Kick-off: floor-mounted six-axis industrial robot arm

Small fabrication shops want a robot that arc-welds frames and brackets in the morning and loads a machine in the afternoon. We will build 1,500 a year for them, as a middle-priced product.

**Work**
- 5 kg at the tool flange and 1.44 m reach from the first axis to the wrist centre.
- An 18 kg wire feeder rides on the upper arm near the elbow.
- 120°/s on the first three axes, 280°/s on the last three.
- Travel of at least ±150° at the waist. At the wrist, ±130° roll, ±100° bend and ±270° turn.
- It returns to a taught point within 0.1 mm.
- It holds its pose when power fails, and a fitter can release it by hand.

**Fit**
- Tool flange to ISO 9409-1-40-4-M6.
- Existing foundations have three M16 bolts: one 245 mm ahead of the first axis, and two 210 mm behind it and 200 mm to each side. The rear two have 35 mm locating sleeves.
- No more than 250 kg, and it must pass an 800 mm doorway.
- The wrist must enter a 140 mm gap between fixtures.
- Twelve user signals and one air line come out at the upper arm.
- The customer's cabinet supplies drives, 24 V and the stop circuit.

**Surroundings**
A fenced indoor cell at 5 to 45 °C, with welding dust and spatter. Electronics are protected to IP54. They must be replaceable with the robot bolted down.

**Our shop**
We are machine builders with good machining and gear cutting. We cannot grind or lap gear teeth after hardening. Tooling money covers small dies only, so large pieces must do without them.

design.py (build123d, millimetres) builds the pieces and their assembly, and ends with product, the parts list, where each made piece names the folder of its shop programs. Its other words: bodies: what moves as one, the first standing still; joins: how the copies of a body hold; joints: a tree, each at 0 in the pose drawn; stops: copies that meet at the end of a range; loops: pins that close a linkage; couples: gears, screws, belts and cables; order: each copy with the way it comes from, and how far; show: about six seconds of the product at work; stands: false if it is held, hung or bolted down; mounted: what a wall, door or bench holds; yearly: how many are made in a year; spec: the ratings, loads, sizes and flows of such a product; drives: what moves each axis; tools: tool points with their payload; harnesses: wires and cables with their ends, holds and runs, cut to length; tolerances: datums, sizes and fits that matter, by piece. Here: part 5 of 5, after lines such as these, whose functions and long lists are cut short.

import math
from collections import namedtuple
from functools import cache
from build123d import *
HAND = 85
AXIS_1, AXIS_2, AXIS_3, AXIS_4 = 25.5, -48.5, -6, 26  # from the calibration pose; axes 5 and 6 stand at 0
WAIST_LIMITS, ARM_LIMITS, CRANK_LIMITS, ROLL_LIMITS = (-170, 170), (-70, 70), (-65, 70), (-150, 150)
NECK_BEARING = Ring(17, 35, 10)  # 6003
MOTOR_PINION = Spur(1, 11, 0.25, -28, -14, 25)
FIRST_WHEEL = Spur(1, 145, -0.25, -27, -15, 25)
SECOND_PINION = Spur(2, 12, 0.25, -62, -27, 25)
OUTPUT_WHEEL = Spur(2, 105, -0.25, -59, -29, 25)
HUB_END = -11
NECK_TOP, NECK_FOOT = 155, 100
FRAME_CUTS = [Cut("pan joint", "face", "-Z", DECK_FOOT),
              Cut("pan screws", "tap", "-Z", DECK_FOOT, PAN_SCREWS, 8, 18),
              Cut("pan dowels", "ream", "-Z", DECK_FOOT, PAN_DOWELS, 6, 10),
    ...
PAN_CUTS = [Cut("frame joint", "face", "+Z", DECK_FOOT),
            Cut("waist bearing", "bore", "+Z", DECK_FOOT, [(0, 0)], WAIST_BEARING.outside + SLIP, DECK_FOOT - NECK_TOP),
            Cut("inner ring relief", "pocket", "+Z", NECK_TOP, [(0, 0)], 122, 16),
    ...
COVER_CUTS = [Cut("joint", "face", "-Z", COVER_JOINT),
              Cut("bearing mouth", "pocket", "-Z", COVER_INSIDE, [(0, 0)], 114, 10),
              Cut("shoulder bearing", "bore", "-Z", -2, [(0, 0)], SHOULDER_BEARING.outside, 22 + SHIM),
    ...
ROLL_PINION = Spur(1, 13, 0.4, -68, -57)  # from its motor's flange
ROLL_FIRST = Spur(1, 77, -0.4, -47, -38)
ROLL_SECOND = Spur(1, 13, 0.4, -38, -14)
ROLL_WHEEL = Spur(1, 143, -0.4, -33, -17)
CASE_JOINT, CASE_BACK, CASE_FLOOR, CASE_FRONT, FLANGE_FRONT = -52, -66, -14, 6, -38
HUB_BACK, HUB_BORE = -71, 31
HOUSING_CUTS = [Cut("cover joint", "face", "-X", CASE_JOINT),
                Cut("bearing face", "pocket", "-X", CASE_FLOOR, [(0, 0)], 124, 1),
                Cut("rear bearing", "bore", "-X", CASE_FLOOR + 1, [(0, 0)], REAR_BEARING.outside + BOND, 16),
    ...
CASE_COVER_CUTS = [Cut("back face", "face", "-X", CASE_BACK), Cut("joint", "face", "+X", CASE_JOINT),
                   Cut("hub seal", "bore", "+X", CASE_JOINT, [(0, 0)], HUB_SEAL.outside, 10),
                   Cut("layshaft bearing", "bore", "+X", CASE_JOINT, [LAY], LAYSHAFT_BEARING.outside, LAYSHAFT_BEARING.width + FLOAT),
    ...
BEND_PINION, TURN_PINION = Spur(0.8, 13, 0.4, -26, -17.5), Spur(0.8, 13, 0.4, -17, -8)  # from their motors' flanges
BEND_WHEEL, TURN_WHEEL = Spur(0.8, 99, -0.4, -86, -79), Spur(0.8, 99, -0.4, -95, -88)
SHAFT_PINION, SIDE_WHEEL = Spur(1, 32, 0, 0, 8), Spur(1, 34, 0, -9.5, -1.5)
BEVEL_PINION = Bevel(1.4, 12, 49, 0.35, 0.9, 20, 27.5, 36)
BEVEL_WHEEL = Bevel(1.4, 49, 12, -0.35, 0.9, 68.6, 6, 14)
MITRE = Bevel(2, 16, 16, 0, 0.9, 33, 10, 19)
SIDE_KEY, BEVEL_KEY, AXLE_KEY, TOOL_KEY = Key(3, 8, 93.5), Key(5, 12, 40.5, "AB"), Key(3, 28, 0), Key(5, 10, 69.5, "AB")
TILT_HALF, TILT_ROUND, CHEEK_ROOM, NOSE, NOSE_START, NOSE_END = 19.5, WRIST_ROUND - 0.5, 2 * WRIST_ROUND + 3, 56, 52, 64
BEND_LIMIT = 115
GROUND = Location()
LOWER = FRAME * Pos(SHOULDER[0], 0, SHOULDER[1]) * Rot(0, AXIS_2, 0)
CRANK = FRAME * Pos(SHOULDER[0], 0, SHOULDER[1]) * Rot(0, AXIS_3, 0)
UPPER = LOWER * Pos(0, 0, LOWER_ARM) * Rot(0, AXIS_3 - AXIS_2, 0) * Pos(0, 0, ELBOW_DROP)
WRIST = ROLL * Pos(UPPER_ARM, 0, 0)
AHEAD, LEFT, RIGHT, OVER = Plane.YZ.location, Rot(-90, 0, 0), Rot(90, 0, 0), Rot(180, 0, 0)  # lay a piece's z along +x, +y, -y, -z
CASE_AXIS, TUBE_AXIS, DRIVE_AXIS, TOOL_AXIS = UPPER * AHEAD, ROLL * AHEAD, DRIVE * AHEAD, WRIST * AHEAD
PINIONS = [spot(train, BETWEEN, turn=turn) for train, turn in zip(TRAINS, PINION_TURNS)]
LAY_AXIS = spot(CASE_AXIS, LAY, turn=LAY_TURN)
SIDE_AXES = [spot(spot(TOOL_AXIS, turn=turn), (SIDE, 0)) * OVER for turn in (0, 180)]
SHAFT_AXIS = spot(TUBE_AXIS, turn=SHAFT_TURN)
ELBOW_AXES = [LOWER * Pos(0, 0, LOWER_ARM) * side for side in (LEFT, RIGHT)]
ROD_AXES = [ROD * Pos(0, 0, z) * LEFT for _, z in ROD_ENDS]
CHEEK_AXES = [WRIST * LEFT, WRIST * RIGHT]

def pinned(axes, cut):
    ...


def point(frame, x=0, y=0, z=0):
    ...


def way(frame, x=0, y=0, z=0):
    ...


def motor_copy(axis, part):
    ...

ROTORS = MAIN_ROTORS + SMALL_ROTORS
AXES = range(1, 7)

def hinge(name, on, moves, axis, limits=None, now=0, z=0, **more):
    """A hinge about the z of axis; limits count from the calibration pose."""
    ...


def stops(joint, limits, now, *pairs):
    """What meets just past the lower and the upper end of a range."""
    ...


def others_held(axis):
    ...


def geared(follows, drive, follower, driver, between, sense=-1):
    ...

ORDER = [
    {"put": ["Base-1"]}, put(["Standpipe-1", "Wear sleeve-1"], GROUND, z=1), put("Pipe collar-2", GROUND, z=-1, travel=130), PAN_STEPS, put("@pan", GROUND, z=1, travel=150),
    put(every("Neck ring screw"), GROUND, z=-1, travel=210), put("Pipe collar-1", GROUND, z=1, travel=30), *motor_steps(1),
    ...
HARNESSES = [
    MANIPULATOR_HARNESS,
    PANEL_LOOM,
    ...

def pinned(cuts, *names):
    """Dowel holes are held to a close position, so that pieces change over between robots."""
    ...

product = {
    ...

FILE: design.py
    # The controller keeps the arms within 65 degrees of square; that is stated as one place of axis 3 for axis 2, and the other way round
    # Axes 1 to 4 and the arms' stretch have buffered stops; on axis 5 the nose meets the fork; axis 6 has no end of its own.
    "joints": [hinge("axis 1", "base", "frame", GROUND, WAIST_LIMITS, AXIS_1, NECK_TOP),
               hinge("axis 2", "frame", "lower arm", LOWER * LEFT, ARM_LIMITS, AXIS_2, after={"axis 3": 6 - AXIS_3}),
               hinge("axis 3", "frame", "crank", CRANK * LEFT, CRANK_LIMITS, AXIS_3, after={"axis 2": -AXIS_2}),
               hinge("elbow", "lower arm", "upper arm", ELBOW_AXES[0]),
               hinge("rod foot", "crank", "rod", ROD_AXES[0]),
               hinge("axis 4", "upper arm", "tube", TUBE_AXIS, ROLL_LIMITS, AXIS_4),
               hinge("axis 5", "tube", "hand", CHEEK_AXES[0], (-BEND_LIMIT, BEND_LIMIT), after=others_held(5)),
               hinge("axis 6", "hand", "flange", TOOL_AXIS, (-300, 300), z=NOSE_START, after=others_held(6)),
               *[hinge(f"pinion shaft {k}", "frame", f"pinion shaft {k}", axis, z=HUB_END) for k, axis in enumerate(PINIONS, 1)],
               hinge("layshaft", "upper arm", "layshaft", LAY_AXIS, z=CASE_FLOOR),
               *[hinge(name, "tube", name, SHAFT_AXIS, z=HUB_BACK) for name in ("hollow shaft", "central shaft")],
               *[hinge(f"side shaft {k}", "tube", f"side shaft {k}", axis * OVER, z=-60) for k, axis in enumerate(SIDE_AXES, 5)],
               hinge("cross shaft", "hand", "cross shaft", CHEEK_AXES[0], z=-22),
               hinge("cross wheel", "tube", "cross wheel", CHEEK_AXES[0], z=-50),
               *[hinge(f"rotor {k}", on, f"rotor {k}", axis) for k, axis, on in zip(AXES, ROTORS, ["frame"] * 3 + ["upper arm", "tube", "tube"])]],
    "stops": [*stops("axis 1", WAIST_LIMITS, AXIS_1, *[["Stop sleeve-1", "Base-1"]] * 2),
              *stops("axis 2", ARM_LIMITS, AXIS_2, ["Lower arm-1", "Buffer-1"], ["Lower arm-1", "Buffer-2"]),
              *stops("axis 3", CRANK_LIMITS, AXIS_3, ["Crank-1", "Buffer-3"], ["Crank-1", "Buffer-4"]),
              *stops("axis 4", ROLL_LIMITS, AXIS_4, ["Stop dowel-1", "Roll stop sleeve-1"], ["Stop dowel-2", "Roll stop sleeve-1"])],
    "loops": [{"between": ["rod", "upper arm"], "at": point(ROD_AXES[1]), "axis": way(ROD_AXES[1], z=1)},
              # Cross wheel and cross shaft are shrunk and keyed together and turn as one, in the fork by axis 5 plus axis 6, in the hand by axis 6.
              {"between": ["cross wheel", "cross shaft"], "at": point(CHEEK_AXES[1], NECK_BEARING.bore / 2, 0, BEVEL_KEY.middle), "axis": way(CHEEK_AXES[1], z=1)}],
    # Axes 1 to 3 are geared 115.3 : 1, axis 4 65.2 : 1, axes 5 and 6 33 : 1.
    "couples": [*[geared(f"pinion shaft {k}", f"axis {k}", SECOND_PINION, OUTPUT_WHEEL, [f"Pinion shaft-{k}", wheel], sense)
                  for k, wheel, sense in ((1, "Waist wheel-1", 1), (2, "Shoulder wheel-1", -1), (3, "Shoulder wheel-2", 1))],
                *[geared(f"rotor {k}", f"pinion shaft {k}", MOTOR_PINION, FIRST_WHEEL, [f"Main pinion-{k}", f"First wheel-{k}"]) for k in (1, 2, 3)],
                geared("layshaft", "axis 4", ROLL_SECOND, ROLL_WHEEL, ["Layshaft-1", "Roll wheel-1"]),
                geared("rotor 4", "layshaft", ROLL_PINION, ROLL_FIRST, ["Roll pinion-1", "Lay wheel-1"]),
                geared("side shaft 5", "axis 5", BEVEL_PINION, BEVEL_WHEEL, ["Side shaft-1", "Bevel wheel-1"], 1),
                geared("hollow shaft", "side shaft 5", SHAFT_PINION, SIDE_WHEEL, ["Hollow pinion-1", "Side wheel-1"]),
                geared("rotor 5", "hollow shaft", BEND_PINION, BEND_WHEEL, ["Bend pinion-1", "Bend wheel-1"], 1),
                geared("cross shaft", "axis 6", MITRE, MITRE, ["Cross shaft-1", "Tool shaft-1"], 1),
                geared("side shaft 6", "cross wheel", BEVEL_PINION, BEVEL_WHEEL, ["Side shaft-2", "Bevel wheel-2"]),
                geared("central shaft", "side shaft 6", SHAFT_PINION, SIDE_WHEEL, ["Central pinion-1", "Side wheel-2"]),
                geared("rotor 6", "central shaft", TURN_PINION, TURN_WHEEL, ["Turn pinion-1", "Turn wheel-1"], 1)],
    # Motors and gearing give 443, 56 and 29 N m without end; the controller holds the peaks to what teeth and shafts bear.
    "drives": [{"joint": f"axis {k}", "by": [motor_copy(k, "motor"), motor_copy(k, "rotor")], "rated": rated, "peak": peak, "speed": speed, "brake": True, **more}
               for k, rated, peak, speed, more in ((1, 425, 900, 120, {}), (2, 425, 900, 120, {}), (3, 425, 900, 120, {}),
                                                   (4, 50, 110, 280, {}), (5, 25, 36, 280, {}), (6, 12, 25, 280, {"with": "axis 5"}))],
    "tools": [{"on": "Tool disc-1", "at": point(WRIST, HAND), "payload_kg": 5}],
    "order": ORDER,
    "harnesses": HARNESSES,
    "show": [{"move": {"axis 1": -65, "axis 2": 65, "axis 3": 20, "axis 4": -AXIS_4, "axis 5": 60}, "seconds": 1.6},
             {"move": {"axis 1": -30, "axis 2": 85, "axis 3": 35, "axis 4": -65, "axis 5": 70, "axis 6": 150}, "seconds": 1.3},
             {"move": {"axis 1": 15, "axis 2": 70, "axis 3": 28, "axis 4": 10, "axis 5": 50, "axis 6": -160}, "seconds": 1.7},
             {"move": {f"axis {k}": 0 for k in AXES}, "seconds": 1.6}],
    "stands": False,  # bolted down inside a fenced cell; crank and rod have no guard of their own
    "mounted": ["Base-1"],
    "tolerances": {"Frame": pinned(FRAME_CUTS, "pan dowels", "cover dowels"), "Waist pan": pinned(PAN_CUTS, "pan dowels"), "Shoulder cover": pinned(COVER_CUTS, "dowels"),
                   "Arm housing": pinned(HOUSING_CUTS, "cover dowels"), "Case cover": pinned(CASE_COVER_CUTS, "dowels")},
    "spec": {"grams": 225000, "mates": [["Tool disc-1", "PCD 40"]],
             "loads": [{"on": "Tool disc-1", "newtons": 50, "way": [0, 0, -1], "at": point(WRIST, HAND)},
                       {"on": "Arm housing-1", "newtons": 180, "way": [0, 0, -1], "at": point(UPPER, 72, 0, 66)}]},  # payload; wire feeder
}
